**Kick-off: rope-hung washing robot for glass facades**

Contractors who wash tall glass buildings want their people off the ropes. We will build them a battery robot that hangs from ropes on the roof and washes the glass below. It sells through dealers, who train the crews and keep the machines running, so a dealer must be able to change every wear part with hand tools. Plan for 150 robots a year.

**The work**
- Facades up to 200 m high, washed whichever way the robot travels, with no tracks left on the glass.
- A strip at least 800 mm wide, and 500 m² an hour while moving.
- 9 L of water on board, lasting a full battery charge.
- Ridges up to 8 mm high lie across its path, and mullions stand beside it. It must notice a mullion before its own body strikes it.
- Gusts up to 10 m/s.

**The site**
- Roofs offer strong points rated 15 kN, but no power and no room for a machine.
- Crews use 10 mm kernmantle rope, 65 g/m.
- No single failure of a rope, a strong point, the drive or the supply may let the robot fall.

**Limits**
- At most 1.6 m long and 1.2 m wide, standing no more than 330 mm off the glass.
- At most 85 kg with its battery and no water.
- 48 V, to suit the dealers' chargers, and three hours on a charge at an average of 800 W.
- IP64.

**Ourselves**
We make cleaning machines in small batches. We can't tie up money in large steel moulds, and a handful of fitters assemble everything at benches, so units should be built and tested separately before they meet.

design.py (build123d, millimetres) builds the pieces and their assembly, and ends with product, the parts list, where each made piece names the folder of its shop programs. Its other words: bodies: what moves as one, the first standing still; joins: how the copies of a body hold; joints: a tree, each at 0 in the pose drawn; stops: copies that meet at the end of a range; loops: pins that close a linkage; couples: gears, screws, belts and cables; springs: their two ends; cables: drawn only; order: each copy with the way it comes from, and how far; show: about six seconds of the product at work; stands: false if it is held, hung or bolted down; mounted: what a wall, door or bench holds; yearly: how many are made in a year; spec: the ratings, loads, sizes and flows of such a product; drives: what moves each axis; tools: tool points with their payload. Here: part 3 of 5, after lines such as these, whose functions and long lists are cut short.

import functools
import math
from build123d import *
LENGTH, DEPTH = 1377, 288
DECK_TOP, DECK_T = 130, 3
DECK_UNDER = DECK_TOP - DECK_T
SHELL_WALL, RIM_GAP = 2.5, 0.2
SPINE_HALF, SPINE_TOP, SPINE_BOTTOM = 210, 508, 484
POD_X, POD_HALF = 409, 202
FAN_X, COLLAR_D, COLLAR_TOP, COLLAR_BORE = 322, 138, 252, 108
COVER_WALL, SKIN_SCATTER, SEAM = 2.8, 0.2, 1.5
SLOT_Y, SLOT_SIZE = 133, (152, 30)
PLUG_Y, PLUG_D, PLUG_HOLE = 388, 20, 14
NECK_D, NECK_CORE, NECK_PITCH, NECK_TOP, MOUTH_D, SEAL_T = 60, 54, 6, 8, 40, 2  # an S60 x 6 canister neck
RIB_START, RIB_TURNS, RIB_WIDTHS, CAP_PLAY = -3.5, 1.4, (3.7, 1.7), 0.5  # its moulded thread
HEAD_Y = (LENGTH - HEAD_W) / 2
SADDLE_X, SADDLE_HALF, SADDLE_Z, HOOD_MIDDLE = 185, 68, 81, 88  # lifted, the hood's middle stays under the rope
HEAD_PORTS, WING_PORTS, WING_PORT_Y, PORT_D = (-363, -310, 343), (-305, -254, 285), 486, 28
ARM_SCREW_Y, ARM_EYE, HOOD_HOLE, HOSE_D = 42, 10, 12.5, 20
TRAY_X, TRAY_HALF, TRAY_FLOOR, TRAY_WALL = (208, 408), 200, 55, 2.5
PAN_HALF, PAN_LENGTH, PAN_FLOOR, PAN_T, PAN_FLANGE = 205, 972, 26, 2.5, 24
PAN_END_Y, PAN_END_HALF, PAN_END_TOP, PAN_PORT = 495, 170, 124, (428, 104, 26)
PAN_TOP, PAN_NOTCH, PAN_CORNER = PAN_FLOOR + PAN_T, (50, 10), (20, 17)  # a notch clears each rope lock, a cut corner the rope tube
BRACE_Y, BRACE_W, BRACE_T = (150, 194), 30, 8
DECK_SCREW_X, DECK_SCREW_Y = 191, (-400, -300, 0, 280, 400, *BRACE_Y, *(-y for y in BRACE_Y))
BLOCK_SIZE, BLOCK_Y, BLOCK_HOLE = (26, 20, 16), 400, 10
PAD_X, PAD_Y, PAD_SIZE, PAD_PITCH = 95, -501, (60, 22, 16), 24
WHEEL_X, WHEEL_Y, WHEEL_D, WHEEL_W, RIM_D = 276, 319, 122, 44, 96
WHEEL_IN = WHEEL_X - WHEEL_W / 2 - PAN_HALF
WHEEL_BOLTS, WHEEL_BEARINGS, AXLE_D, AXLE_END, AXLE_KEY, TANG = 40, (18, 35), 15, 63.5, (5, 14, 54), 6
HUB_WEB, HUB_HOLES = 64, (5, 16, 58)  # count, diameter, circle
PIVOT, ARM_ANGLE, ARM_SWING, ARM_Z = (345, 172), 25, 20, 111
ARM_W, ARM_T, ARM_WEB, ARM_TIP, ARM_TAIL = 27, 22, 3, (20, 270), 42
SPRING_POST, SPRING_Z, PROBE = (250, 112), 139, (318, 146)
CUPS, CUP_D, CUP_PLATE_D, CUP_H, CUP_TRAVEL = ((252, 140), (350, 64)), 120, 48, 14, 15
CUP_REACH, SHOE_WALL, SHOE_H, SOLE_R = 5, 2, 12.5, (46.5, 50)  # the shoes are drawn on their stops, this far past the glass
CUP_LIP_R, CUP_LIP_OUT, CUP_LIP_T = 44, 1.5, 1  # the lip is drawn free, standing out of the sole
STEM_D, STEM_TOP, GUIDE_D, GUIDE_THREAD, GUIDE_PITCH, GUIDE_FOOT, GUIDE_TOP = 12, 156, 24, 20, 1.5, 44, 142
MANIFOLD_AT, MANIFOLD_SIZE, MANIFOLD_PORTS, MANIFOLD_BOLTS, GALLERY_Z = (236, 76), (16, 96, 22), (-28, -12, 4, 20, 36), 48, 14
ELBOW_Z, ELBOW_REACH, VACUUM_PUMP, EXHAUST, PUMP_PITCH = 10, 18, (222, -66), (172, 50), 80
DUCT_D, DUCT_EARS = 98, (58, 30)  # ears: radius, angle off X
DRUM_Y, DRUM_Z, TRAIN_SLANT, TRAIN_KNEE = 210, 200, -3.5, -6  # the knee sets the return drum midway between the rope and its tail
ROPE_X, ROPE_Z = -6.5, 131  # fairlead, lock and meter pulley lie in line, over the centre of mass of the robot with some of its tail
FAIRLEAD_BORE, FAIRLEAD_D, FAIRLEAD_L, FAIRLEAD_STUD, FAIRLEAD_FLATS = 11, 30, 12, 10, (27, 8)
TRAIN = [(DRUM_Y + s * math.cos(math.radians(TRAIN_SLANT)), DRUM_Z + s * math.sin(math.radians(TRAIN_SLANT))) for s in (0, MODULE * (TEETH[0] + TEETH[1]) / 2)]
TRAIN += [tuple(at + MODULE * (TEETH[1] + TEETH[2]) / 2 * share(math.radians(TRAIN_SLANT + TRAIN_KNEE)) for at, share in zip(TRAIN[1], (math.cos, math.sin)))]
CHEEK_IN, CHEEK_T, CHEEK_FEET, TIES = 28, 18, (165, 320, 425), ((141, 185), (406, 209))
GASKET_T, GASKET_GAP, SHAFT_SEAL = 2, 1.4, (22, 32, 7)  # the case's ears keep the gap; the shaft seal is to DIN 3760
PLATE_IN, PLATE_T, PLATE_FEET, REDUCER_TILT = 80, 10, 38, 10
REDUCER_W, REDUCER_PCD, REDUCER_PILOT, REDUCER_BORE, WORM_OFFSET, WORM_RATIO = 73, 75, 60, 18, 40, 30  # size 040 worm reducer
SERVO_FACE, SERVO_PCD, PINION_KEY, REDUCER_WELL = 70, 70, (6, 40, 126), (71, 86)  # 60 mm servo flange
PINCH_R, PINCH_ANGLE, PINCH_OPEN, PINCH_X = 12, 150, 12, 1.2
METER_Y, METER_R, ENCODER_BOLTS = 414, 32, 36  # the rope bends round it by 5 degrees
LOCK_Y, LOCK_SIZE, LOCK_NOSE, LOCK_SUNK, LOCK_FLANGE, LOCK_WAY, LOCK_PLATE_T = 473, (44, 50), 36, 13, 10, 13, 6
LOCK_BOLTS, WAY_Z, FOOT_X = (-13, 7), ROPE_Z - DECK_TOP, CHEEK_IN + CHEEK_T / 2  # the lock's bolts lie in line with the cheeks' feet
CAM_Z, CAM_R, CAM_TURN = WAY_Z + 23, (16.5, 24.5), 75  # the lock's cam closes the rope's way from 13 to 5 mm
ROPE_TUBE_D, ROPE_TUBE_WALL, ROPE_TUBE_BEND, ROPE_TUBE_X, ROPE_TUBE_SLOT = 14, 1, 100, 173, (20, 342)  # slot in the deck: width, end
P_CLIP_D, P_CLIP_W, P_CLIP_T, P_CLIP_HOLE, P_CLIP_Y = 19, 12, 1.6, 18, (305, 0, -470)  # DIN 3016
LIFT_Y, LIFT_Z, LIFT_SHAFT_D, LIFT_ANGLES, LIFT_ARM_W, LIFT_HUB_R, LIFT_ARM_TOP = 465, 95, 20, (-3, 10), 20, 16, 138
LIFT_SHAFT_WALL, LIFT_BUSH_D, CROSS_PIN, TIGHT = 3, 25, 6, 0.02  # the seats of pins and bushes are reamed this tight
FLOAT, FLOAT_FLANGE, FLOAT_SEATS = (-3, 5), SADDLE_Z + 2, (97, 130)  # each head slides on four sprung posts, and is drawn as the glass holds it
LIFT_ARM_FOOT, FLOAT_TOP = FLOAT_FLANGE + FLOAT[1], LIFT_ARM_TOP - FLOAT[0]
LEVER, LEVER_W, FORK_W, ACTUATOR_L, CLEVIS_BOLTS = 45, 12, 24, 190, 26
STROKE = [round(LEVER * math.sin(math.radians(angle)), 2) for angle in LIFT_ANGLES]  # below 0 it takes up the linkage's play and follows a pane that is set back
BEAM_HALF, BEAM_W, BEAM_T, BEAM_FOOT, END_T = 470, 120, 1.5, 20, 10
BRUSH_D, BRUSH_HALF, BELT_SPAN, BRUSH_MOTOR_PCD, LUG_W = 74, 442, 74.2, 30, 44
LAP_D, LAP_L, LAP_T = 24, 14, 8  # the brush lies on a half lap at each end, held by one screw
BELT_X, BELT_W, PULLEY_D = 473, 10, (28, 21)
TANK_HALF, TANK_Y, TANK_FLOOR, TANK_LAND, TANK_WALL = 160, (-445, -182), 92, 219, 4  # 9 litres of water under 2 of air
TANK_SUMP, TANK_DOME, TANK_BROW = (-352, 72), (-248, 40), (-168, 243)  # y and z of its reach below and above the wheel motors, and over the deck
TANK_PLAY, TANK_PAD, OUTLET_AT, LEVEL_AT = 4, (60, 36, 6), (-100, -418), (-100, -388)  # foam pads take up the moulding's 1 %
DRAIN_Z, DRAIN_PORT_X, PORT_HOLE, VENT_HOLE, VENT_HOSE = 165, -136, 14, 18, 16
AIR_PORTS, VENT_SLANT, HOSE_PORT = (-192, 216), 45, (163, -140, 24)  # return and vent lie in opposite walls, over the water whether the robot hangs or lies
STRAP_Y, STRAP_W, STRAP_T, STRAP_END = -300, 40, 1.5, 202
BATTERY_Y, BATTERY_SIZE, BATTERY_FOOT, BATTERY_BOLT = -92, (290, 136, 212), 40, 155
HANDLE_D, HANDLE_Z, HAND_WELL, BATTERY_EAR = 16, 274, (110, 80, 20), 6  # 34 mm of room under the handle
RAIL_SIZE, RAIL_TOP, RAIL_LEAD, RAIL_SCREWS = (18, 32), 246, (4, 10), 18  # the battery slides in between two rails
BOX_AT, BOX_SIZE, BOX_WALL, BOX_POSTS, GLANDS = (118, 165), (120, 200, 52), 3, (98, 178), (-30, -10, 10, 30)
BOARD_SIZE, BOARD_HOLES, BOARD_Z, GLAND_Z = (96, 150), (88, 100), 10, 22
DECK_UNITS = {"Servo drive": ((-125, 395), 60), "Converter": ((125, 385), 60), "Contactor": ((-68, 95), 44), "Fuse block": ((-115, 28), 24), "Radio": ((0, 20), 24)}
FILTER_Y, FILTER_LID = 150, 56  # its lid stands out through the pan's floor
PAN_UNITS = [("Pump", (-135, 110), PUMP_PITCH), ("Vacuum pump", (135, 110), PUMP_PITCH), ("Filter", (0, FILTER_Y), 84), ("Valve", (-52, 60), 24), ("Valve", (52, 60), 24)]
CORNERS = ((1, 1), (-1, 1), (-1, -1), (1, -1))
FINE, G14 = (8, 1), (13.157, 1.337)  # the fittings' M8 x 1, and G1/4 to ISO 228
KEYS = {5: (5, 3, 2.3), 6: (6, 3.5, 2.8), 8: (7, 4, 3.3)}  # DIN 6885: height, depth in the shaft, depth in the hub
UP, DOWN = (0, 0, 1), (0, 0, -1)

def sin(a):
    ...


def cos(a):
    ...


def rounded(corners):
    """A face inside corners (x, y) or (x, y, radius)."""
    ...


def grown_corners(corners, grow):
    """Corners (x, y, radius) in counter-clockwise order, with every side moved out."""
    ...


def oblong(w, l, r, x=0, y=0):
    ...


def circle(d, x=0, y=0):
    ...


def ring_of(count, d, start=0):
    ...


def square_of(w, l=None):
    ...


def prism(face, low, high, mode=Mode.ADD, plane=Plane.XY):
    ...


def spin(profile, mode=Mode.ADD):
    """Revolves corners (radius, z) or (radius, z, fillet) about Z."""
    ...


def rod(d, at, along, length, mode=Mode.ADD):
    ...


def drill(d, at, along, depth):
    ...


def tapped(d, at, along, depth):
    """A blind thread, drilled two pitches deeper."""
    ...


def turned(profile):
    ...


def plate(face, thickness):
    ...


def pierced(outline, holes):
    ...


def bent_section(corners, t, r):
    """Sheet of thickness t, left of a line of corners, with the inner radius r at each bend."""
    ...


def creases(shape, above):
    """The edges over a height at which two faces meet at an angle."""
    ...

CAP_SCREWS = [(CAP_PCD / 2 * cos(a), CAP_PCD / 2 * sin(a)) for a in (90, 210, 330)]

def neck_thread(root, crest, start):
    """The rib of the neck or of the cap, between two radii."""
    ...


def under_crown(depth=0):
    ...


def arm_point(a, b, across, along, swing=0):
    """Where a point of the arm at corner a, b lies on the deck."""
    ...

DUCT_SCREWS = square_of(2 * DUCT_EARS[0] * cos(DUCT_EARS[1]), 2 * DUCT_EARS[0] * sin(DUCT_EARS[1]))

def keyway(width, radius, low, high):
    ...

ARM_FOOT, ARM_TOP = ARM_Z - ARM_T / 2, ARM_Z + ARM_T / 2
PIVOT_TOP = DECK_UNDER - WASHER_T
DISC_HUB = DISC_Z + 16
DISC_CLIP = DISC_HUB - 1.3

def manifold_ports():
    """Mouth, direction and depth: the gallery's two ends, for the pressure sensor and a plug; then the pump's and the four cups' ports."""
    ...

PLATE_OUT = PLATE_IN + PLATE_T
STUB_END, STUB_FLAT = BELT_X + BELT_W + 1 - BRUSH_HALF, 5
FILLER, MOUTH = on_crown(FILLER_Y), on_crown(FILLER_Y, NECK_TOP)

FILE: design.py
@functools.cache
def tank_form(grow):
    (low, high), (sump, sump_z), (dome, dome_z), (brow, top) = TANK_Y, TANK_SUMP, TANK_DOME, TANK_BROW
    side = [(low, sump_z, 14), (sump - 12, sump_z, 14), (sump + 8, TANK_FLOOR, 14), (dome, TANK_FLOOR, 14), (dome, dome_z, 14), (high, dome_z, 14), (high, DECK_TOP + 2, 14), (brow, DECK_TOP + 18, 14), (brow, top, 14),
            (STRAP_Y + 52, 231, 24), (STRAP_Y + 32, TANK_LAND, 24), (STRAP_Y - 32, TANK_LAND, 30), (low, 187, 14)]
    with BuildPart() as form:
        prism(rounded(grown_corners(side, grow)), -TANK_HALF - grow, TANK_HALF + grow, plane=Plane.YZ)
        fillet(creases(form.part, 0), 10 + grow)
        with Locations(FILLER * Pos(0, 0, NECK_TOP + grow - 24)):
            Cylinder(NECK_CORE / 2 + grow, 48)
        fillet([edge for edge in creases(form.part, 0) if edge.geom_type != GeomType.CIRCLE], 4 - grow)
        if not grow:
            add(FILLER * neck_thread(NECK_CORE / 2, NECK_D / 2, RIB_START))
    return form.part


def tank_ports():
    """Diameter, mouth and inward direction: outlet, drain, return and vent."""
    return [(PORT_HOLE, (*OUTLET_AT, TANK_SUMP[1]), UP), (PORT_HOLE, (DRAIN_PORT_X, TANK_Y[0], DRAIN_Z), (0, 1, 0)), (PORT_HOLE, (TANK_HALF, *AIR_PORTS), (-1, 0, 0)), (VENT_HOLE, (-TANK_HALF, *AIR_PORTS), (1, 0, 0))]


def make_tank():
    """The return's air crosses the whole head room at 0.1 m/s, and drops its water on the way to the vent.."""
    with BuildPart() as tank:
        add(tank_form(0))
        add(tank_form(-TANK_WALL), mode=Mode.SUBTRACT)
        drill(MOUTH_D, MOUTH.position, -Plane(FILLER).z_dir, 2 * TANK_WALL)
        for row in tank_ports():
            drill(*row, 2 * TANK_WALL)
    return tank.part


def strap_line(over):
    """The face of the strap or of the cradle that looks down."""
    x, foot, z = (TANK_HALF + TANK_PLAY, DECK_TOP + STRAP_T, TANK_LAND) if over else (TANK_HALF + TANK_PLAY + STRAP_T, DECK_TOP, TANK_FLOOR - TANK_PLAY - STRAP_T)
    return [(-STRAP_END, foot), (-x, foot), (-x, z), (x, z), (x, foot), (STRAP_END, foot)]


def strap(over):
    with BuildPart() as part:
        prism(bent_section(strap_line(over), STRAP_T, STRAP_T), -STRAP_W / 2, STRAP_W / 2, plane=Plane.XZ)
        for s in (1, -1):
            drill(5.5, (s * DECK_SCREW_X, 0, DECK_TOP), UP, 2 * STRAP_T)
    return part.part


def make_tank_strap():
    return strap(True)


def make_tank_cradle():
    return strap(False)


def make_tank_pad():
    return plate(oblong(*TANK_PAD[:2], 4), TANK_PAD[2])


def rail_threads():
    """Mouth and direction of the M6 threads: for the battery's thumb screw, and for two screws through the deck."""
    return [((0, 0, RAIL_TOP), DOWN), *(((0, s * RAIL_SCREWS / 2, DECK_TOP), UP) for s in (1, -1))]


def make_battery_guide():
    """Its slope leads the pack in, and the pack's ribs take it between them.."""
    (t, w), (lead, slope) = RAIL_SIZE, RAIL_LEAD
    with BuildPart() as rail:
        prism(rounded([(-t / 2, DECK_TOP), (t / 2, DECK_TOP), (t / 2, RAIL_TOP), (lead - t / 2, RAIL_TOP), (-t / 2, RAIL_TOP - slope)]), -w / 2, w / 2, plane=Plane.XZ)
        prism(oblong(t + 2, RAIL_TOP - DECK_TOP - 42, 8.5, t / 2, (DECK_TOP + RAIL_TOP) / 2), -w / 2, w / 2, Mode.SUBTRACT, Plane.XZ)
        for at, along in rail_threads():
            tapped(6, at, along, 15)
    return rail.part


SOCKET_PEGS = {4: (0,), 8: (-2.35, 2.35), 10: (-3.85, 3.85)}  # Micro-Fit 3.0, by the number of pins


def make_controller_board():
    """Each Micro-Fit socket stands on one or two pegs."""
    pegs = [circle(3, x + off, s * (BOARD_SIZE[1] / 2 - 4.7)) for s, row in ((1, (10, 8, 8, 4)), (-1, (8, 8, 8, 4))) for x, pins in zip(GLANDS, row) for off in SOCKET_PEGS[pins]]
    return plate(pierced(oblong(*BOARD_SIZE, 0), [*pegs, *(circle(3.2, x, y) for x, y in square_of(*BOARD_HOLES))]), 1.6)


# Bought parts, to their sizes

HEADS = {"ISO4762": {3: (5.5, 3), 4: (7, 4), 5: (8.5, 5), 6: (10, 6), 8: (13, 8)}, "ISO7380": {3: (5.7, 1.65), 4: (7.6, 2.2), 5: (9.5, 2.75), 6: (10.5, 3.3)}, "TAPPING": {3.5: (6.6, 2.9)}}
BEARINGS = {"608": (8, 22, 7), "6001": (12, 28, 8), "6002": (15, 32, 9), "6205": (25, 52, 15)}
CLINCH = {4: (5.4, 7.9, 2), 5: (6.4, 8.7, 2), 6: (8.7, 11, 4)}
CLIPS = {6: (12, 0.7), 9: (18.5, 1.1)}
BLOWER_H = COLLAR_TOP - SHELL_WALL - DECK_TOP


def foot_threads(pitch):
    return [(4, (0, s * pitch / 2, 0), UP, 9) for s in (1, -1)]


# Female threads of the units: diameter, mouth, direction, depth
THREADS = {
    "Wheel motor": [(5, (x, y, -PAN_T), DOWN, 8) for x, y in square_of(WHEEL_BOLTS)],
    "Brush motor": [(3, (x, y, 0), DOWN, 8) for x, y in ring_of(4, BRUSH_MOTOR_PCD, 45)],
    "Reducer": [*((6, (0, y, z), (-1, 0, 0), 11) for y, z in ring_of(4, REDUCER_PCD, 45)), *((5, (x - REDUCER_W / 2, -SERVO_FACE, z - WORM_OFFSET), (0, 1, 0), 8) for x, z in ring_of(4, SERVO_PCD, 45))],
    "Rope lock": [*((6, (s * FOOT_X, y, 0), UP, LOCK_FLANGE) for s in (1, -1) for y in LOCK_BOLTS), (GUIDE_THREAD, (ROPE_X, LOCK_NOSE, WAY_Z), (0, -1, 0), FAIRLEAD_STUD + 1)],
    "Blower": [*((5, (x, y, 0), UP, 11) for x, y in DUCT_SCREWS), *((4, (x, y, BLOWER_H), DOWN, 8) for x, y in CAP_SCREWS)],
    **{name: [(4, (d / 2, 0, BELT_W / 2 + 1), (-1, 0, 0), d / 2 - flat)] for name, d, flat in zip(("Brush pulley", "Motor pulley"), PULLEY_D, (STUB_FLAT, 3))},
    "Arm sensor": [(3, (s * 8, 2, 0), UP, 7) for s in (1, -1)],
    "Drain valve": [*((5, (s * PAD_PITCH / 2, 0, 0), UP, 13) for s in (1, -1)), *((G14[0], (0, y, 46), DOWN, 11) for y in (2, -28))],
    "Control box": [*((4, (x, y, z), along, 9) for x, y in square_of(*BOX_POSTS) for z, along in ((0, UP), (BOX_SIZE[2], DOWN))), *((3, (x, y, BOARD_Z + 2), DOWN, 8) for x, y in square_of(*BOARD_HOLES))],
    "Cover nut": [(5, (0, 0, -0.3), DOWN, 8.7)],
    **{name: foot_threads(pitch) for name, (_, pitch) in DECK_UNITS.items()},
    **{name: foot_threads(pitch) for name, _, pitch in PAN_UNITS},
}


def tap_unit(name):
    for row in THREADS[name]:
        drill(*row)


def hexagon(flats):
    return rounded(ring_of(6, flats / cos(30)))


def make_screw(standard, d, length):
    head, high = HEADS[standard][d]
    tip = [(0.35, -length), (d / 2, 0.8 * d - length)] if standard == "TAPPING" else [(0.39 * d, -length), (d / 2, 0.11 * d - length)]
    crown_edge = [(head / 2, 0.9 * high), (0.45 * head, high)] if standard == "ISO4762" else [(head / 2, 0.2 * high), (0.42 * head, 0.6 * high), (0.25 * head, high)]
    with BuildPart() as screw:
        spin([(0, -length), *tip, (d / 2, 0), (head / 2, 0), *crown_edge, (0, high)])
        prism(hexagon((0.8 if standard == "ISO4762" else 0.6) * d), 0.45 * high, high, Mode.SUBTRACT)
    return screw.part


def make_hex_screw():
    """ISO 4017 M4 x 10."""
    with BuildPart() as screw:
        spin([(0, -10), (1.6, -10), (2, -9.6), (2, 0), (0, 0)])
        prism(hexagon(7), 0, 2.8)
    return screw.part


def make_cover_screw():
    with BuildPart() as screw:
        spin([(0, -12), (2, -12), (2.5, -11.5), (2.5, 0), (6.5, 0), (6.5, 1.5), (4, 3), (0, 3)])
        prism(oblong(14, 1.8, 0), 1.4, 3, Mode.SUBTRACT)
    return screw.part


def make_cover_nut():
    """Its flange bears under the shell."""
    return turned([(2.5, -9), (4.5, -9), (4.5, -SHELL_WALL - 1.2), (11, -SHELL_WALL - 1.2), (11, -SHELL_WALL - 0.04), (3.9, -SHELL_WALL - 0.04), (3.9, -0.3), (2.5, -0.3)])


def make_thumb_screw():
    with BuildPart() as screw:
        spin([(0, -16), (2.3, -16), (3, -15.3), (3, 0), (10, 0), (10, 9), (9, 10), (0, 10)])
        for x, y in ring_of(12, 22):
            drill(3.5, (x, y, 0), UP, 10)
    return screw.part


def make_shaft_seal():
    """Its lip is drawn free."""
    (bore, outside), high = (d / 2 for d in SHAFT_SEAL[:2]), SHAFT_SEAL[2]
    return turned([(outside - 1.2, 0), (outside, 0), (outside, high), (bore + 0.3, high), (bore + 0.5, 4), (bore - 0.3, 2), (bore + 0.6, 1), (bore + 2, 1), (bore + 2, high - 1.5), (outside - 1.2, high - 1.5)])


def make_set_screw():
    with BuildPart() as screw:
        spin([(0, -6), (1.25, -6), (2, -5.25), (2, 0), (0, 0)])
        prism(hexagon(2), -2.3, 0, Mode.SUBTRACT)
    return screw.part


def make_nut(d, flats, high):
    return plate(pierced(hexagon(flats), [circle(d)]), high)


def make_ring(bore, outside, high):
    return turned([(bore / 2, 0), (outside / 2, 0), (outside / 2, high), (bore / 2, high)])


def make_bearing_ring(size, outer):
    bore, outside, width = BEARINGS[size]
    part = bore + 0.32 * (outside - bore)
    return make_ring(part + 0.6, outside, width) if outer else make_ring(bore, part, width)


def make_clinch_nut(d):
    shank, body, high = CLINCH[d]
    return turned([(d / 2, -0.9), (shank / 2, -0.9), (shank / 2, 0), (body / 2, 0), (body / 2, high), (d / 2, high)])


def make_clip(groove):
    outside, thickness = CLIPS[groove]
    return plate(pierced(circle(outside), [circle(groove), oblong(outside, 0.85 * groove, 0, x=outside / 2)]), thickness)


def make_pin(d, length):
    return plate(circle(d), length)


def make_cross_pin():
    """A puller screws into its end."""
    r, length = CROSS_PIN / 2, 2 * LIFT_HUB_R
    return turned([(0, 0), (r - 0.4, 0), (r, 1.5), (r, length - 0.5), (r - 0.2, length), (1.65, length), (1.65, length - 10), (0, length - 10)])


def make_key(width, length):
    with BuildPart() as key:
        prism(oblong(width, length, width / 2 - 0.01), 0, KEYS[width][0], plane=Plane.YZ)
    return key.part


def gland_places(s):
    return [Pos(x, s * BOX_SIZE[1] / 2, GLAND_Z) * Rot(-s * 90, 0, 0) * Rot(0, 0, 90) for x in GLANDS]


def make_control_box():
    w, l, h = BOX_SIZE
    with BuildPart() as box:
        prism(oblong(w, l, 8), 0, h)
        prism(oblong(w - 2 * BOX_WALL, l - 2 * BOX_WALL, 5), BOX_WALL, h, Mode.SUBTRACT)
        for d, pattern, top in ((10, BOX_POSTS, h), (6.5, BOARD_HOLES, BOARD_Z + 2)):
            for x, y in square_of(*pattern):
                rod(d, (x, y, 0), UP, top)
        with Locations(*gland_places(1), *gland_places(-1)):
            Cylinder(6.2, 3 * BOX_WALL, mode=Mode.SUBTRACT)
        tap_unit("Control box")
    return box.part


def make_box_lid():
    """Its foamed-in gasket is left out"""
    return plate(pierced(oblong(*BOX_SIZE[:2], 8), [circle(4.5, x, y) for x, y in square_of(*BOX_POSTS)]), BOX_WALL)


def make_gland():
    with BuildPart() as gland:
        spin([(3.5, -8), (6, -8), (6, 7), (8.35, 7), (8.35, 17), (6, 22), (3.5, 22)])
        prism(pierced(hexagon(15), [circle(7)]), 0, 3.5)
    return gland.part


def make_grommet():
    r = PORT_D / 2
    return turned([(10.2, -7), (r - 1, -7), (r + 0.6, -3.5), (r + 0.6, -3), (r, -3), (r, 0), (20, 0), (20, 4, 2), (15, 5), (14, 18), (10.2, 18)])


def make_edge_grommet(hole, sheet):
    r = hole / 2
    return turned([(r - 3, -sheet - 2), (r - 0.5, -sheet - 2), (r + 1.2, -sheet - 0.6), (r + 1.2, -sheet), (r, -sheet), (r, 0), (r + 3, 0), (r + 3, 2), (r - 3, 2)])


def make_anchor():
    with BuildPart() as anchor:
        spin([(0, 0), (7, 0), (9, 4), (9, 36), (0, 36)])
        with Locations(Pos(0, 0, 52) * Rot(90, 0, 0)):
            Torus(17, 5)
    return anchor.part


def make_p_clip():
    """Drawn shut, with its rubber lining."""
    r, length = P_CLIP_D / 2, P_CLIP_HOLE + P_CLIP_W / 2
    with BuildPart() as clip:
        prism(pierced(circle(P_CLIP_D), [circle(ROPE_TUBE_D)]), -P_CLIP_W / 2, P_CLIP_W / 2, plane=Plane.YZ)
        prism(pierced(oblong(P_CLIP_W, length, 0, y=-length / 2), [circle(5.3, 0, -P_CLIP_HOLE)]), r - P_CLIP_T, r)
    return clip.part


def make_end_bush():
    """Its round lip keeps the rope off the tube's edge."""
    r, bore, seat = ROPE_TUBE_D / 2, FAIRLEAD_BORE / 2, (ROPE_TUBE_D - 0.1) / 2
    return turned([(r + 0.5, -12), (r + 2, -12), (r + 2, 4, 0.5), (bore, 4, 2.5), (bore, 0, 0.5), (seat, 0), (seat, -11)])


def make_wheel_motor():
    with BuildPart() as motor:
        spin([(0, -117), (19, -117), (21, -115), (21, -62), (20, -62), (20, -60), (21, -60), (21, -10), (15.97, -10), (15.97, 2), (5.1, 2), (5.1, -20), (0, -20)])
        prism(pierced(oblong(50, 50, 5), [circle(20)]), -PAN_T - 8, -PAN_T)
        tap_unit("Wheel motor")
    return motor.part


def make_wheel_motor_shaft():
    with BuildPart() as shaft:
        rod(10, (0, 0, -19.9), UP, 33.8)
        for s in (1, -1):
            prism(oblong(12, 4, 0, y=s * (TANG / 2 + 1.97)), 4, 14, Mode.SUBTRACT)
    return shaft.part


def make_brush_motor():
    with BuildPart() as motor:
        spin([(0, -88), (16, -88), (18, -86), (18, -34), (17, -34), (17, -32), (18, -32), (18, 0), (10.9, 0), (10.9, 2), (4.1, 2), (4.1, -16), (0, -16)])
        tap_unit("Brush motor")
    return motor.part


def make_brush_motor_shaft():
    with BuildPart() as shaft:
        rod(8, (0, 0, -15.9), UP, 15.9 + END_T + 14)
        prism(oblong(4, 10, 0, x=5), END_T + 2, END_T + 14, Mode.SUBTRACT)
    return shaft.part


def make_pulley(k):
    with BuildPart() as pulley:
        prism(pierced(circle(PULLEY_D[k]), [circle((12.04, 8.03)[k])]), 0, BELT_W + 2)
        for low in (0, BELT_W + 1.2) * k:  # the small one's flanges keep the belt on
            prism(pierced(circle(PULLEY_D[k] + 1.8), [circle(12)]), low, low + 0.8)
        tap_unit(("Brush pulley", "Motor pulley")[k])
    return pulley.part


def make_belt():
    def loop(more):
        (big, small), span = (d / 2 + more for d in PULLEY_D), BELT_SPAN
        lean = math.degrees(math.asin((big - small) / span))
        low, high = ([(s * r * cos(lean), y + r * sin(lean)) for s in (1, -1)] for r, y in ((big, 0), (small, span)))
        return Face(Wire([Edge.make_line(low[0], high[0]), Edge.make_three_point_arc(high[0], (0, span + small), high[1]), Edge.make_line(high[1], low[1]), Edge.make_three_point_arc(low[1], (0, -big), low[0])]))

    return plate(pierced(loop(2), [loop(0.02)]), BELT_W)


def make_brush():
    """Twelve rows of nylon bristles on a tube, with a half-lapped plug in each end."""
    rows = [p for k in range(12) for p in ((20 * cos(30 * k - 10), 20 * sin(30 * k - 10)), *((BRUSH_D / 2 * cos(30 * k + a), BRUSH_D / 2 * sin(30 * k + a)) for a in (-9, 9)), (20 * cos(30 * k + 10), 20 * sin(30 * k + 10)))]
    with BuildPart() as brush:
        prism(rounded(rows), 2 - BRUSH_HALF, BRUSH_HALF - 2)
        rod(32, (0, 0, -BRUSH_HALF), UP, 2 * BRUSH_HALF)
        for s in (1, -1):
            prism(oblong(LAP_T, LAP_D - 4, 0, x=LAP_T / 2), *sorted((s * BRUSH_HALF, s * (BRUSH_HALF + LAP_L - 0.5))))
            drill(5.3, (0, 0, s * (BRUSH_HALF + LAP_L / 2)), (1, 0, 0), LAP_T)
    return brush.part


def make_elbow():
    """A swivel fitting that screws in on a sealing ring; its branch points along +X."""
    with BuildPart() as elbow:
        spin([(0, -6), (4, -6), (4, 0), (5.5, 0), (5.5, 15), (4.5, 16), (0, 16)])
        prism(hexagon(12), 0, 4)
        rod(10, (0, 0, ELBOW_Z), (1, 0, 0), ELBOW_REACH)
        drill(5.4, (0, 0, -6), UP, ELBOW_Z + 9)
        drill(5, (0, 0, ELBOW_Z), (1, 0, 0), ELBOW_REACH)
    return elbow.part


def make_tube_cap():
    with BuildPart() as plug:
        spin([(0, -6), (4, -6), (4, 0), (6, 0), (6, 3), (0, 3)])
        prism(hexagon(4), -1, 3, Mode.SUBTRACT)
    return plug.part


def make_nozzle():
    return turned([(0.8, -2.5), (2, -2.5), (2, 0), (4, 0), (4, 5), (2.5, 7), (0.15, 7), (0.15, 6), (0.8, 6)])


def make_dip_nozzle():
    return turned([(0.75, -2.5), (2, -2.5), (2, 0), (3, 0), (3, 2), (1.5, 2), (1.5, 10.5), (0.75, 10.5)])


def make_vacuum_sensor():
    return turned([(1, -7), (4, -7), (4, 0), (7, 0), (7, 24), (4, 28), (0, 28), (0, 2), (1, 2)])


def make_tank_fitting():
    """Its flange is spin-welded to the tank's moulded outside, whatever the wall's thickness."""
    with BuildPart() as fitting:
        spin([(3, -3), (6.95, -3), (6.95, 0), (12, 0), (12, 3), (7, 3), (7, 20), (0, 20), (0, 17), (3, 17)])
        rod(10, (4, 0, 14), (1, 0, 0), 14)
        drill(5, (0, 0, 14), (1, 0, 0), 18)
    return fitting.part


def make_return_fitting():
    """Its closed end breaks the jet, which leaves sideways along the tank's wall."""
    with BuildPart() as fitting:
        add(make_tank_fitting())
        rod(PORT_HOLE - 0.1, (0, 0, -3), DOWN, 19)
        drill(10, (0, 0, -3), DOWN, 17)
        drill(9, (0, -PORT_HOLE / 2, -14), (0, 1, 0), PORT_HOLE)
    return fitting.part


def make_breather():
    """Always open. The mesh in its tube is left out"""
    r = VENT_HOLE / 2 - 0.05
    with BuildPart() as vent:
        spin([(7, -30), (r, -30), (r, 0), (13, 0), (13, 3), (10, 3), (10, 25), (0, 25), (0, 22), (7, 22)])
        rod(VENT_HOSE + 2, (0, 0, 14), (1, 0, 0), 18)
        drill(14, (0, 0, 0), UP, 22)
        drill(VENT_HOSE - 4, (0, 0, 14), (1, 0, 0), 18)
    return vent.part


def make_level_switch():
    return turned([(0, 0), (14, 0), (14, 9, 2), (4, 9), (4, 12), (0, 12)])


def make_blower():
    """A ducted fan that blows away from the wall."""
    r = DUCT_D / 2
    with BuildPart() as blower:
        spin([(r, 0), (r + 3, 0), (r + 3, BLOWER_H - 8), (63, BLOWER_H - 8), (63, BLOWER_H), (r, BLOWER_H)])
        for x, y in DUCT_SCREWS:
            rod(14, (x, y, 0), UP, 13)
        spin([(4.1, 44), (19, 44), (19, 110, 4), (0, 110), (0, 60), (4.1, 60)])
        for angle in (90, 210, 330):
            prism(Rot(0, 0, angle) * oblong(34, 3, 0, x=34), 50, 90)
        tap_unit("Blower")
    return blower.part


def make_impeller():
    with BuildPart() as impeller:
        spin([(0, 6), (10, 10), (19, 22), (19, 43), (4, 43), (4, 59.9), (0, 59.9)])
        with Locations([Rot(0, 0, 40 * k) * Pos(31, 0, 32) * Rot(40, 0, 0) for k in range(9)]):
            Box(32, 16, 1.5)
    return impeller.part


def make_reducer():
    """Its output axis is X; the servo's flange faces -Y."""
    worm = (-REDUCER_W / 2, -SERVO_FACE, -WORM_OFFSET)
    with BuildPart() as case:
        prism(oblong(100, 121.5, 12, y=-10.75), 2 - REDUCER_W, -2, plane=Plane.YZ)
        rod(87, (0, 0, 0), (-1, 0, 0), REDUCER_W)
        rod(REDUCER_PILOT - 0.1, (0, 0, 0), (1, 0, 0), 2)
        rod(52, worm, (0, 1, 0), 30)
        prism(oblong(60, 60, 5, worm[0], worm[2]), SERVO_FACE - 8, SERVO_FACE, plane=Plane.XZ)
        drill(30.2, (2, 0, 0), (-1, 0, 0), REDUCER_W + 2)
        drill(66, (8.1 - REDUCER_W / 2, 0, 0), (-1, 0, 0), 16.2)
        for d, depth in ((50.1, 3.5), (22.2, 35), (15.2, 110.1)):
            drill(d, worm, (0, 1, 0), depth)
        tap_unit("Reducer")
    return case.part


def make_reducer_wheel():
    middle, r, low, high = PLATE_OUT + REDUCER_W / 2, REDUCER_BORE / 2, PLATE_OUT - 2.5, PLATE_OUT + REDUCER_W + 2.5
    with BuildPart() as wheel:
        spin([(r, low), (15, low), (15, middle - 8), (32, middle - 8), (32, middle + 8), (15, middle + 8), (15, high), (r, high)])
        keyway(PINION_KEY[0], r, low, high)
    return wheel.part


def servo_shaft_face():
    return pierced(circle(14), [oblong(4, 16, 0, x=8)])


def make_reducer_worm():
    with BuildPart() as worm:
        spin([(0, 4), (11, 4), (11, 34.9), (7.5, 34.9), (7.5, 110), (0, 110)])
        prism(servo_shaft_face(), 4, 30, Mode.SUBTRACT)
    return worm.part


def make_servo():
    """Motor, brake and encoder, one behind the other."""
    waist = rounded([p for a in range(4) for p in (tuple((Rot(0, 0, 90 * a) * Pos(x, y)).position)[:2] for x, y in ((30, -18), (30, 18), (20, 20)))])
    with BuildPart() as servo:
        prism(pierced(oblong(60, 60, 5), [circle(5.5, x, y) for x, y in ring_of(4, SERVO_PCD, 45)]), -8, 0)
        prism(waist, -124, -8)
        rod(54, (0, 0, -124), DOWN, 23)
        rod(50, (0, 0, 0), UP, 3)
        prism(oblong(20, 14, 2, y=35), -118, -96)
        drill(14.2, (0, 0, 3), DOWN, 43)
    return servo.part


def make_servo_shaft():
    with BuildPart() as shaft:
        rod(14, (0, 0, -39.9), UP, 43.9)
        prism(servo_shaft_face(), 4, 30)
    return shaft.part


def make_pinch_roller():
    """It presses the rope into the capstan's last groove, so that a slack tail grips too."""
    width = FORK_W - LEVER_W - 0.4
    return turned([(4.05, 0), (PINCH_R, 0, 1), (PINCH_R, width, 1), (4.05, width)])


def make_rope_sensor():
    with BuildPart() as sensor:
        rod(FINE[0], (0, 0, 1 - CHEEK_T), UP, 35)
        prism(hexagon(13), 0, 4)
    return sensor.part


def make_encoder():
    with BuildPart() as encoder:
        prism(pierced(oblong(ENCODER_BOLTS + 9, 16, 6), [circle(3.4, s * ENCODER_BOLTS / 2) for s in (1, -1)]), 0, 3)
        spin([(0, 0), (13, 0), (13, 18, 2), (0, 18)])
    return encoder.part


def on_cam(r, angle):
    """y and z at an angle from the cam's lowest point, toward the capstan."""
    return -r * sin(angle), CAM_Z - r * cos(angle)


def make_rope_lock():
    sweep = rounded([(0, CAM_Z), *(on_cam(CAM_R[1] + 0.6, CAM_TURN * k / 5) for k in range(-5, 6))])
    w, l = LOCK_SIZE
    with BuildPart() as lock:
        prism(oblong(w, l, 5), -LOCK_SUNK, CAM_Z + 16)
        prism(oblong(2 * FOOT_X + 18, 38, 5, y=sum(LOCK_BOLTS) / 2), 0, LOCK_FLANGE)
        rod(30, (w / 2, 0, CAM_Z), (1, 0, 0), 30)
        rod(GUIDE_THREAD + 7, (ROPE_X, 0, WAY_Z), (0, 1, 0), LOCK_NOSE)
        drill(LOCK_WAY, (ROPE_X, -l / 2, WAY_Z), (0, 1, 0), l)
        fillet(lock.faces().sort_by(Axis.Y)[0].inner_wires()[0].edges(), 2)
        for face in (sweep, circle(14.4, 0, CAM_Z)):
            prism(face, ROPE_X - 5.1, ROPE_X + 5.1, Mode.SUBTRACT, Plane.YZ)
        drill(8.1, (ROPE_X - 13.1, 0, CAM_Z), (1, 0, 0), 26.2)
        tap_unit("Rope lock")
    return lock.part


def make_rope_lock_jaw():
    """A toothed cam that rises at 17 degrees. The solenoid holds it off; without current, or at overspeed, its spring lays it on the rope, and the robot's weight pulls it tight."""
    def tip(k):
        return CAM_R[0] * (CAM_R[1] / CAM_R[0]) ** (k / 10)

    teeth = [p for k in range(10) for p in (on_cam(tip(k), CAM_TURN * k / 10), on_cam(tip(k + 0.8) - 1, CAM_TURN * (k + 0.8) / 10))]
    with BuildPart() as jaw:
        prism(rounded([(0, CAM_Z), *teeth, on_cam(CAM_R[1], CAM_TURN)]), ROPE_X - 5, ROPE_X + 5, plane=Plane.YZ)
        rod(14, (ROPE_X - 5, 0, CAM_Z), (1, 0, 0), 10)
        rod(8, (ROPE_X - 13, 0, CAM_Z), (1, 0, 0), 26)
    return jaw.part


def make_actuator():
    """From its rear pin, along +Y."""
    with BuildPart() as case:
        prism(pierced(rounded([(-9, -9, 8), (24, -9), (24, 9), (-9, 9, 8)]), [circle(8.1)]), -LEVER_W / 2, LEVER_W / 2, plane=Plane.YZ)
        prism(oblong(74, 34, 16, x=20), -55, -22, plane=Plane.XZ)
        rod(28, (0, 55, 0), (0, 1, 0), 105)
        rod(32, (40, 55, 0), (0, 1, 0), 70)
        drill(16.2, (0, 66, 0), (0, 1, 0), 100)
        drill(20.2, (0, 66 + STROKE[0], 0), (0, 1, 0), 6 + STROKE[1] - STROKE[0])
    return case.part


def make_actuator_rod():
    with BuildPart() as ram:
        rod(20, (0, 66, 0), (0, 1, 0), 6)
        rod(16, (0, 66, 0), (0, 1, 0), 104)
        prism(pierced(rounded([(ACTUATOR_L - 22, -9), (ACTUATOR_L + 9, -9, 8), (ACTUATOR_L + 9, 9, 8), (ACTUATOR_L - 22, 9)]), [circle(8.1, ACTUATOR_L)]), -FORK_W / 2, FORK_W / 2, plane=Plane.YZ)
        prism(oblong(LEVER_W + 0.4, 32, 0, y=ACTUATOR_L), -9, 9, Mode.SUBTRACT)
    return ram.part


def make_pump():
    with BuildPart() as pump:
        prism(oblong(44, 96, 4), 0, 12)
        rod(44, (0, -25, 32), (0, 1, 0), 80)
        prism(oblong(56, 54, 10, y=33), 25, 58, plane=Plane.XZ)
        for s in (1, -1):
            rod(8, (s * 14, -58, 40), (0, -1, 0), 12)
        tap_unit("Pump")
    return pump.part


def make_filter():
    """Its lid unscrews by hand from the glass side, and the cartridge comes out with it."""
    with BuildPart() as housing:
        prism(oblong(20, 98, 4), 0, 11)
        rod(64, (0, 0, 0), UP, 81)
        rod(FILTER_LID, (0, 0, 0), DOWN, 6)
        prism(oblong(FILTER_LID - 6, 8, 3), -14, -6)
        for z in (18, 72):
            rod(8, (0, -30, z), (0, -1, 0), 14)
        tap_unit("Filter")
    return housing.part


def make_valve():
    with BuildPart() as valve:
        prism(oblong(26, 36, 3), 0, 26)
        rod(24, (0, 0, 26), UP, 32)
        rod(8, (0, -28, 18), (0, 1, 0), 56)
        rod(8, (0, 0, 18), (-1, 0, 0), 23)
        tap_unit("Valve")
    return valve.part


def finned(name, w, l, h):
    with BuildPart() as unit:
        prism(oblong(w, l, 3), 0, h)
        with BuildSketch(Plane.XY.offset(h - 8)):
            with GridLocations(9, 0, int(w // 9) - 1, 1):
                Rectangle(5, l)
        extrude(amount=8, mode=Mode.SUBTRACT)
        prism(oblong(w - 30, 8, 1, y=-l / 2 - 3), 6, 18)
        tap_unit(name)
    return unit.part


def make_servo_drive():
    return finned("Servo drive", 100, 76, 36)


def make_converter():
    return finned("Converter", 100, 76, 36)


def make_contactor():
    with BuildPart() as contactor:
        prism(oblong(36, 58, 4), 0, 12)
        rod(40, (0, 0, 12), UP, 44)
        for s in (1, -1):  # potted leads
            rod(12, (s * 10, 0, 56), UP, 10)
        tap_unit("Contactor")
    return contactor.part


def make_fuse_block():
    with BuildPart() as block:
        prism(oblong(100, 40, 4), 0, 20)
        prism(oblong(98, 38, 4), 20, 32)  # its gasketed lid
        tap_unit("Fuse block")
    return block.part


def make_radio():
    with BuildPart() as radio:
        prism(oblong(56, 36, 4), 0, 20)
        rod(8, (-18, 0, 20), UP, 90)
        tap_unit("Radio")
    return radio.part


def make_arm_sensor():
    with BuildPart() as sensor:
        prism(oblong(26, 14, 2, y=2), 0, 11)
        tap_unit("Arm sensor")
    return sensor.part


def make_battery():
    (w, l, h), (long, wide, deep) = BATTERY_SIZE, HAND_WELL
    top = BATTERY_FOOT + h
    with BuildPart() as battery:
        prism(oblong(w, l, 9), BATTERY_FOOT, top)
        fillet(battery.edges().filter_by(Axis.Z, reverse=True), 6)
        prism(pierced(oblong(2 * BATTERY_BOLT + RAIL_SIZE[0], RAIL_SIZE[1] + 11, 4), [circle(6.6, s * BATTERY_BOLT) for s in (1, -1)]), RAIL_TOP, RAIL_TOP + BATTERY_EAR)
        for s in (1, -1):
            rib = [(s * (RAIL_SIZE[1] / 2 + y), z) for y, z in ((0.5, RAIL_TOP), (0.5, DECK_TOP + 12), (4.5, DECK_TOP + 2), (5.5, DECK_TOP + 2), (5.5, RAIL_TOP))]
            prism(rounded(rib), -BATTERY_BOLT, BATTERY_BOLT, plane=Plane.YZ)
        prism(oblong(long, wide, 12), top - deep, top, Mode.SUBTRACT)
        rod(HANDLE_D, (-long / 2, 0, HANDLE_Z), (1, 0, 0), long)
        for s in (1, -1):
            prism(oblong(10, HANDLE_D + 4, 3, s * (long / 2 + 5)), top, HANDLE_Z + HANDLE_D / 2 + 0.5)
        prism(oblong(20, 36, 3, -131, 30), top - 2, top + 13)  # socket and plug, right under the hatch
    return battery.part


def make_drain_valve():
    with BuildPart() as valve:
        prism(oblong(52, 58, 6, y=-16), 0, 46)
        rod(12, (0, 13, DRAIN_Z - DECK_TOP - PAD_SIZE[2]), (0, 1, 0), 2)  # the tank hose's push-in port
        drill(6, (0, 15, DRAIN_Z - DECK_TOP - PAD_SIZE[2]), (0, -1, 0), 16)
        tap_unit("Drain valve")
    return valve.part


def make_coupling():
    with BuildPart() as coupling:
        spin([(3, -9), (G14[0] / 2, -9), (G14[0] / 2, 0), (8, 0), (8, 14), (7, 15), (3, 15)])
        prism(pierced(hexagon(21), [circle(6)]), 0, 6)
    return coupling.part


def make_display():
    with BuildPart() as display:
        prism(oblong(SLOT_SIZE[0] + 24, 40, 4, y=-5), -14, 0)
        add(under_crown(), mode=Mode.INTERSECT)
        prism(oblong(SLOT_SIZE[0] - 1.5, SLOT_SIZE[1] - 1.5, 11.5), -6, 1.5)
    return display.part


def make_sensor_bar():
    with BuildPart() as bar:
        prism(oblong(30, 130, 8), 0, 4)
        rod(11.9, (0, 0, 0), DOWN, 10)
        for s in (1, -1):
            drill(16, (0, s * 40, 4), DOWN, 1)
    return bar.part

def make_switch_panel():
    with BuildPart() as panel:
        prism(oblong(36, 60, 8), 0, 4)
        rod(21.9, (0, 0, 0), DOWN, 32)
        rod(24, (0, -12, 4), UP, 5)
        rod(14, (0, 16, 4), UP, 3)
    return panel.part


def make_wind_sensor():
    return turned([(0, -8), (5.95, -8), (5.95, 0), (11, 0), (11, 8), (7, 12), (7, 34), (2.1, 34), (2.1, 20), (0, 20)])


def make_wind_cups():
    with BuildPart() as cups:
        spin([(0, 20.1), (2, 20.1), (2, 34.5), (7, 34.5), (7, 52, 4), (0, 52)])
        for angle in (0, 120, 240):
            turn = Rot(0, 0, angle)
            rod(4, (0, 0, 44), (cos(angle), sin(angle), 0), 13)
            add(turn * Pos(25, 0, 44) * Rot(90, 0, 0) * Rot(0, 0, 45) * turned([(11.5, -2), (13, -2), (13, 13, 12), (0, 13), (0, 11.5), (11.5, 11.5, 10.5)]))
    return cups.part


def make_top_sensor():
    return turned([(0, -8), (5.95, -8), (5.95, 0), (11, 0), (11, 4), (5, 8), (5, 26), (15, 26, 9), (15, 56, 12), (0, 56)])


def make_ground_sensor():
    return turned([(0, -10), (5.95, -10), (5.95, 0), (10, 0), (10, 3, 1), (0, 3)])


def make_lid_catch():
    """Its flange bears under the shell."""
    return turned([(0, -12), (6.9, -12), (6.9, -SHELL_WALL - 2), (11, -SHELL_WALL - 2), (11, -SHELL_WALL - 0.04), (6.9, -SHELL_WALL - 0.04), (6.9, -1.05), (0, -1.05)])


def make_lid_switch():
    """It lies under the shell, and reads the lid's tag through a hole.."""
    return turned([(0, -SHELL_WALL - 12), (13, -SHELL_WALL - 12, 2), (13, -SHELL_WALL - 0.06), (0, -SHELL_WALL - 0.06)])


def make_lid_plug():
    r = PLUG_HOLE / 2
    return turned([(r - 1.2, -1.5), (r - 0.3, -1.5), (r + 0.4, -0.4), (r + 0.4, -0.1), (r - 0.05, -0.1), (r - 0.05, COVER_WALL + SKIN_SCATTER), (PLUG_D / 2, COVER_WALL + SKIN_SCATTER), (PLUG_D / 2, 5, 1.5), (0, 5.5), (0, 4), (r - 1.2, 4)])


def make_latch_post():
    return turned([(0, -3), (3.6, -3), (4.5, -0.6), (4.5, -0.1), (3.95, -0.1), (3.95, COVER_WALL), (5.5, COVER_WALL), (5.5, 3.4), (2, 3.4), (2, 6), (3, 6), (3, 7.5), (0, 7.5)])


def make_latch_wing():
    with BuildPart() as wing:
        prism(oblong(30, 18, 4, y=4), 3.4, 7.5)
        prism(oblong(20, 3, 1, y=11.5), COVER_WALL + SKIN_SCATTER + 0.1, 3.4)
        drill(4, (0, 0, 0), UP, 8)
        drill(6.2, (0, 0, 6), UP, 2)
    return wing.part


# Where each copy goes, on which body, and in what order

HUNG = Pos(0, 0, LENGTH / 2) * Rot(90, 0, 0)
PLACES, BODIES, JOINS, JOINTS, COUPLES, STOPS, LOOPS, SPRINGS, DRIVES, ORDER = {}, {"roof": [], "frame": []}, [], [], [], [], [], [], [], []
HERE = Location()
SIDE, END = {1: "right", -1: "left"}, {1: "upper", -1: "lower"}


def facing(at, along, x=None):
    return Plane(at, x_dir=x, z_dir=along).location


def point(place):
    return [round(v, 3) for v in (HUNG * (place if isinstance(place, Location) else Pos(*place))).position]


def way_of(along, place=HERE):
    return [round(v, 5) + 0.0 for v in (HUNG * place * Pos(*along)).position - (HUNG * place).position]


def copy(piece, place, body):
    PLACES.setdefault(piece, []).append(HUNG * place)
    BODIES.setdefault(body, []).append(name := f"{piece}-{len(PLACES[piece])}")
    return name


def step(steps, names, place, way, travel, then=()):
    """then: further moves on the way out, in the robot's axes."""
    route = {"path": [way_of(tuple(Vector(way) * travel), place), *map(way_of, then)]} if then else {"from": way_of(way, place), "travel": travel}
    steps.append({"put": names, **(route if steps else {})})


def put(steps, piece, place=HERE, way=UP, travel=40, body="frame", joined=None, then=()):
    """One copy, brought in from a side of its own axes; joined: the copy that it is fast to, and how."""
    name = copy(piece, place, body)
    step(steps, [name], place, way, travel, then)
    if joined:
        JOINS.append([name, *joined])
    return name


def put_all(steps, piece, places, travel=40, body="frame", way=UP, joined=None):
    """Copies that all come in from the same side."""
    names = [copy(piece, place, body) for place in places]
    step(steps, names, places[0], way, travel)
    JOINS.extend([name, *joined] for name in names if joined)
    return names


def put_unit(steps, members, way, travel, then=()):
    """The parts of a bought unit: piece, place and body of each."""
    names = [copy(*member) for member in members]
    step(steps, names, members[0][1], way, travel, then)
    return names


def put_bearing(steps, size, place, way, seat, fixed, turning):
    outer, inner = put_unit(steps, [(f"Bearing {size} outer", place, fixed), (f"Bearing {size} inner", place, turning)], way, 60)
    JOINS.append([outer, seat, "press"])
    return inner


def put_group(steps, name, group, way, travel, place=HERE):
    steps.append({"group": name, "steps": group})
    steps.append({"put": ["@" + name], **({"from": way_of(way, place), "travel": travel} if any("put" in s for s in steps) else {})})


def joint(name, on, place, axis=UP, kind="hinge", **more):
    """The body that it moves has the same name."""
    JOINTS.append({"name": name, "type": kind, "on": on, "moves": name, "at": point(place), "axis": way_of(axis, place), **more})


def from_below(x, y, z=DECK_UNDER):
    return facing((x, y, z), DOWN)


def pinned(steps, piece, place, grip, body, then=()):
    put(steps, piece, place, travel=grip + 6, body=body, then=then)
    put(steps, "Clip 6", place * Pos(0, 0, -grip - 0.8), (-1, 0, 0), 14, body)


def fit_wheel(steps, a, b):
    wheel, at, unit, rim = f"{END[b]} {SIDE[a]} wheel", facing((a * PAN_HALF, b * WHEEL_Y, WHEEL_D / 2), (a, 0, 0), UP), [], []
    motor = put_unit(steps, [("Wheel motor", at, "frame"), ("Wheel motor shaft", at, wheel)], DOWN, 40, [(0, 0, 100)])
    housing = put(unit, "Wheel housing", at)
    inner = put_bearing(unit, "6002", at * Pos(0, 0, WHEEL_BEARINGS[0]), DOWN, housing, "frame", wheel)
    put(unit, "Axle spacer", at * Pos(0, 0, WHEEL_BEARINGS[0] + 9), body=wheel)
    outer = put_bearing(unit, "6002", at * Pos(0, 0, WHEEL_BEARINGS[1]), UP, housing, "frame", wheel)
    JOINS.append([put(unit, "Axle", at, DOWN, 70, wheel, (inner, "press")), outer, "press"])
    put_group(steps, wheel + " bearing", unit, UP, 40, at)
    put_all(steps, "Screw M5x16", [at * Pos(x, y, 6) for x, y in square_of(WHEEL_BOLTS)], 70)
    put(steps, "Key 5x14", at * Pos(AXLE_D / 2 - 3, 0, AXLE_KEY[2]), (1, 0, 0), 20, wheel)
    hub = put(rim, "Wheel hub", at, body=wheel)
    put(rim, "Tyre", at * Pos(0, 0, WHEEL_IN + WHEEL_W / 2), travel=60, body=wheel, joined=(hub, "glue"))
    put_group(steps, wheel, rim, UP, 40, at)
    put(steps, "Axle washer", at * Pos(0, 0, HUB_WEB), body=wheel)
    put(steps, "Screw M5x12", at * Pos(0, 0, HUB_WEB + 2), travel=50, body=wheel)
    joint(wheel, "frame", at, (0, 0, -a))
    DRIVES.append({"joint": wheel, "by": motor, "rated": 6, "peak": 12, "speed": 200})  # 0.085 N m x 100 x 0.7


def fit_lift(steps, b, pan):
    carrier, case, ram = f"{END[b]} carrier", f"{END[b]} actuator", f"{END[b]} lift"
    at, hubs = Rot(0, 0, 90 - 90 * b) * Pos(0, LIFT_Y, LIFT_Z), {}
    for s in (1, -1):
        put(steps, "Lift bush", at * facing((s * PAN_HALF, 0, 0), (s, 0, 0)), DOWN, 14, joined=(pan, "press"))
        unit, bores = [], [at * Pos(s * SADDLE_X, HEAD_Y - LIFT_Y + a * ARM_SCREW_Y, -LIFT_Z) for a in (1, -1)]
        hubs[s * SADDLE_X] = arm = put(unit, "Lift arm", at * Pos(s * SADDLE_X, 0, 0), body=carrier)
        put_all(unit, "Float bush 14", [bore * Pos(0, 0, LIFT_ARM_FOOT) for bore in bores], 14, carrier, DOWN, (arm, "press"))
        put_all(unit, "Float bush 10", [bore * Pos(0, 0, FLOAT_SEATS[1]) for bore in bores], 14, carrier, UP, (arm, "press"))
        put_group(steps, f"{END[b]} {SIDE[s * b]} lift arm", unit, (0, 1, 0), 80, at)
    rear, foot = at * Pos(0, -ACTUATOR_L, -LEVER), at * Pos(0, -ACTUATOR_L, PAN_TOP - LIFT_Z)
    put(steps, "Clevis", foot, travel=110)
    put_all(steps, "Button screw M5x12", [foot * from_below(0, s * CLEVIS_BOLTS / 2, -PAN_T) for s in (1, -1)])
    actuator = put_unit(steps, [("Actuator", rear, case), ("Actuator rod", rear, ram)], UP, 110)
    pinned(steps, "Clevis pin", rear * facing((FORK_W / 2, 0, 0), (1, 0, 0), DOWN), FORK_W, "frame")
    hubs[0] = put(steps, "Lift lever", at, travel=100, body=carrier)
    shaft = put(steps, "Lift shaft", at, (1, 0, 0), 430, carrier)
    for x, hub in hubs.items():
        JOINS.append([put(steps, "Cross pin", at * Pos(x, 0, -LIFT_HUB_R), travel=60, body=carrier, joined=(hub, "press")), shaft, "press"])
    pinned(steps, "Clevis pin", rear * facing((FORK_W / 2, ACTUATOR_L, 0), (1, 0, 0), (0, 1, 0)), FORK_W, ram, [(0, -b * 30, 0), (0, 0, 100)])
    joint(carrier, "frame", at, (1, 0, 0), range=list(LIFT_ANGLES))
    joint(case, "frame", rear, (1, 0, 0), range=[0, 0.2])
    joint(ram, case, rear * Pos(0, 160, 0), (0, 1, 0), "slide", range=STROKE)
    LOOPS.append({"between": [ram, carrier], "at": point(at * Pos(0, 0, -LEVER)), "axis": [1, 0, 0]})
    STOPS.extend({"joint": ram, "at": end, "between": actuator[::-1]} for end in STROKE)
    DRIVES.append({"joint": ram, "by": actuator, "rated": 500, "peak": 750, "speed": 5})


def fit_pan(steps):
    """The pan with wheels, lifts and pumps."""
    pan = put(steps, "Chassis pan")
    put_all(steps, "Clinch nut M5", [from_below(s * DECK_SCREW_X, y, DECK_UNDER - PAN_T) for s in (1, -1) for y in DECK_SCREW_Y], 6, joined=(pan, "press"))
    for a, b in CORNERS:
        fit_wheel(steps, a, b)
    for b in (1, -1):
        fit_lift(steps, b, pan)
    for s in (1, -1):
        put_all(steps, "Pan grommet", [facing((s * PAN_HALF, b * PAN_PORT[0], PAN_PORT[1]), (s, 0, 0)) for b in (1, -1)], 10, joined=(pan, "snap"))
    put(steps, "Pan grommet", Pos(-HOSE_PORT[0], HOSE_PORT[1], PAN_TOP), travel=10, joined=(pan, "snap"))
    for piece, (x, y), pitch in PAN_UNITS:
        put(steps, piece, Pos(x, y, PAN_TOP), travel=125)
        put_all(steps, "Button screw M4x10", [from_below(x, y + s * pitch / 2, PAN_FLOOR) for s in (1, -1)])


def fit_corner_arm(steps, a, b, deck):
    arm, disc, unit = f"{END[b]} {SIDE[a]} arm", f"{END[b]} {SIDE[a]} disc", []
    pivot, tail, tip, stud = (Pos(*p) for p in (arm_point(a, b, 0, 0), arm_point(a, b, 0, -ARM_TAIL), arm_point(a, b, *ARM_TIP), (a * SPRING_POST[0], b * SPRING_POST[1])))
    put(steps, "Spring post", stud)
    put(steps, "Button screw M4x10", stud * from_below(0, 0))
    sensor = Pos(a * PROBE[0], b * PROBE[1], DECK_TOP) * Rot(0, 0, 90 - 90 * b)
    put(steps, "Arm sensor", sensor)
    put_all(steps, "Button screw M3x8", [sensor * from_below(s * 8, 2, -DECK_T) for s in (1, -1)], 10)
    bar = put(unit, "Corner arm", pivot * Pos(0, 0, ARM_Z) * Rot(0, 0, 90 - 90 * b - a * b * ARM_ANGLE) * Rot(0, 90 - 90 * a * b, 0), body=arm)
    put(unit, "Arm bush", pivot, body=arm, joined=(bar, "press"))
    post = put(unit, "Tail post", tail, body=arm, joined=(bar, "press"))
    put(unit, "Disc post", tip, DOWN, body=arm)
    put(unit, "Post washer", tip * Pos(0, 0, ARM_TOP), body=arm)
    put(unit, "Button screw M6x12", tip * Pos(0, 0, ARM_TOP + 1.6), body=arm)
    put(unit, "Disc", tip * Rot(0, 0, 90 + 90 * a), DOWN, body=disc)
    put(unit, "Clip 9", tip * Pos(0, 0, DISC_CLIP), (-1, 0, 0), 16, arm)
    put(unit, "Arm pivot", pivot, DOWN)
    put(unit, "Wide washer", pivot * Pos(0, 0, PIVOT_TOP))
    put_group(steps, arm, unit, DOWN, 40)
    put(steps, "Arm brace", pivot * Rot(0, 0, 90 - 90 * a) * Pos(-PIVOT[0], -PIVOT[1], DECK_TOP))
    put(steps, "Screw M8x25", pivot * Pos(0, 0, DECK_TOP + BRACE_T))
    ends = [(p * Pos(0, 0, SPRING_Z)).position for p in (stud, tail)]
    coil = put(steps, "Arm spring", facing(ends[0], ends[1] - ends[0], UP) * Pos(0, 0, 4), (1, 0, 0))
    joint(arm, "frame", pivot * Pos(0, 0, ARM_Z), (0, 0, a * b), range=[0, ARM_SWING])
    joint(disc, arm, tip * Pos(0, 0, DISC_HUB))
    SPRINGS.append({"copy": coil, "from": ["frame", point(ends[0])], "to": [arm, point(ends[1])]})
    STOPS.extend({"joint": arm, "at": angle, "between": [post, deck]} for angle in (0, ARM_SWING))


def fit_block(steps, turn, reach, along):
    at = Rot(0, 0, turn) * Pos(reach - SPINE_HALF + DECK_SCREW_X, along, DECK_TOP)
    put(steps, "Shell block", at)
    put(steps, "Screw M5x25", at * Pos(0, 0, BLOCK_SIZE[2]))


POD_CUPS = [(x, s * y) for s in (1, -1) for x, y in CUPS]
# The elbows of one pod, turned to their hoses: on the cups; on the manifold, for the pump and for cups 3, 4, 2 and 1
CUP_ELBOWS = [Pos(*at, STEM_TOP) * Rot(0, 0, turn) for at, turn in zip(POD_CUPS, (165, 180, 80, 180))]
MANIFOLD_ELBOWS = [Pos(MANIFOLD_AT[0], MANIFOLD_AT[1] + y, DECK_TOP + MANIFOLD_SIZE[2]) * Rot(0, 0, turn) for y, turn in zip(MANIFOLD_PORTS, (-90, -40, -40, 0, 180))]


def fit_pod(steps, a):
    """A blower, and one vacuum circuit: pump, manifold and the guides of four cups."""
    side, blower, unit = Rot(0, 0, 90 - 90 * a), f"{SIDE[a]} blower", []
    cups = [side * Pos(*at) for at in POD_CUPS]
    fit_block(steps, 90 - 90 * a, POD_X, 0)
    put_all(steps, "Cup guide", cups, 60, way=DOWN)
    put_all(steps, "Guide nut", [at * Pos(0, 0, DECK_TOP) for at in cups])
    base, fan = side * Pos(*MANIFOLD_AT, DECK_TOP), Pos(a * FAN_X, 0, DECK_TOP)
    put(unit, "Manifold", base)
    put_all(unit, "Elbow", [side * at for at in MANIFOLD_ELBOWS], 20)
    for piece, (at, along, _) in zip(("Vacuum sensor", "Tube cap"), manifold_ports()):
        put(unit, piece, base * facing(at, -Vector(along)), travel=20)
    put_group(steps, f"{SIDE[a]} manifold", unit, UP, 40)
    put(steps, "Vacuum pump", side * Pos(*VACUUM_PUMP, DECK_TOP) * Rot(0, 0, 180))
    put_all(steps, "Button screw M4x10", [side * from_below(VACUUM_PUMP[0], VACUUM_PUMP[1] + s * PUMP_PITCH / 2) for s in (1, -1)])
    put_all(steps, "Button screw M4x8", [base * from_below(0, s * MANIFOLD_BOLTS / 2, -DECK_T) for s in (1, -1)])
    motor = put_unit(steps, [("Blower", fan, "frame"), ("Impeller", fan, blower)], UP, 40)
    put_all(steps, "Screw M5x12", [from_below(a * FAN_X + x, y) for x, y in DUCT_SCREWS], 90)
    joint(blower, "frame", fan * Pos(0, 0, 50))
    DRIVES.append({"joint": blower, "by": motor, "rated": 0.27, "peak": 0.35, "speed": 144000})  # 800 W x 0.85 at 24,000 rpm, for seconds; it idles once the cups hold
    put(steps, "Pod tray", side * Pos(0, 0, DECK_UNDER) * Rot(0, 180, 0), travel=120)
    put_all(steps, "Guide nut", [at * from_below(0, 0, TRAY_FLOOR) for at in cups])


def fit_cups(steps, a):
    """The inner cups reach under the pan, so they follow once the deck lies on it."""
    side = Rot(0, 0, 90 - 90 * a)
    for k, (spot, elbow) in enumerate(zip(POD_CUPS, CUP_ELBOWS), 1):
        cup, guide, at, unit = f"{SIDE[a]} cup {k}", f"Cup guide-{k + len(POD_CUPS) * (a < 0)}", side * Pos(*spot), []
        stem = put(unit, "Cup stem", at, body=cup)
        backing = put(unit, "Cup plate", at, DOWN, body=cup, joined=(stem, "press"))
        skirt = put(unit, "Cup", at * Pos(0, 0, -CUP_REACH - CUP_LIP_OUT), DOWN, body=cup, joined=(backing, "glue"))
        put(unit, "Cup shoe", at * Pos(0, 0, -CUP_REACH), DOWN, body=cup, joined=(skirt, "snap"))
        coil = put(unit, "Cup spring", at * Pos(0, 0, CUP_H + 4), travel=150)
        put_group(steps, cup, unit, DOWN, 170)
        clip = put(steps, "Clip 9", at * Pos(0, 0, GUIDE_TOP) * Rot(0, 0, -90 if k < 3 else 90), (-1, 0, 0), 16, cup)
        put(steps, "Check valve", side * elbow, travel=14, body=cup)
        joint(cup, "frame", at * Pos(0, 0, ARM_FOOT), kind="slide", range=[0, CUP_TRAVEL])
        SPRINGS.append({"copy": coil, "from": ["frame", point(at * Pos(0, 0, GUIDE_FOOT))], "to": [cup, point(at * Pos(0, 0, CUP_H + 4))]})
        STOPS.extend([{"joint": cup, "at": 0, "between": [clip, guide]}, {"joint": cup, "at": CUP_TRAVEL, "between": [backing, guide]}])


def across(y, z, turn=0):
    """A place on an axis of the climber; its Z runs toward the gears."""
    return facing((0, y, z), (-1, 0, 0), (0, cos(TRAIN_SLANT), sin(TRAIN_SLANT))) * Rot(0, 0, turn)


REDUCER_PLACE = Pos(-PLATE_OUT, *TRAIN[1]) * Rot(-REDUCER_TILT, 0, 0)
WORM = REDUCER_PLACE * facing((-REDUCER_W / 2, -SERVO_FACE, -WORM_OFFSET), (0, 1, 0), (-1, 0, 0))
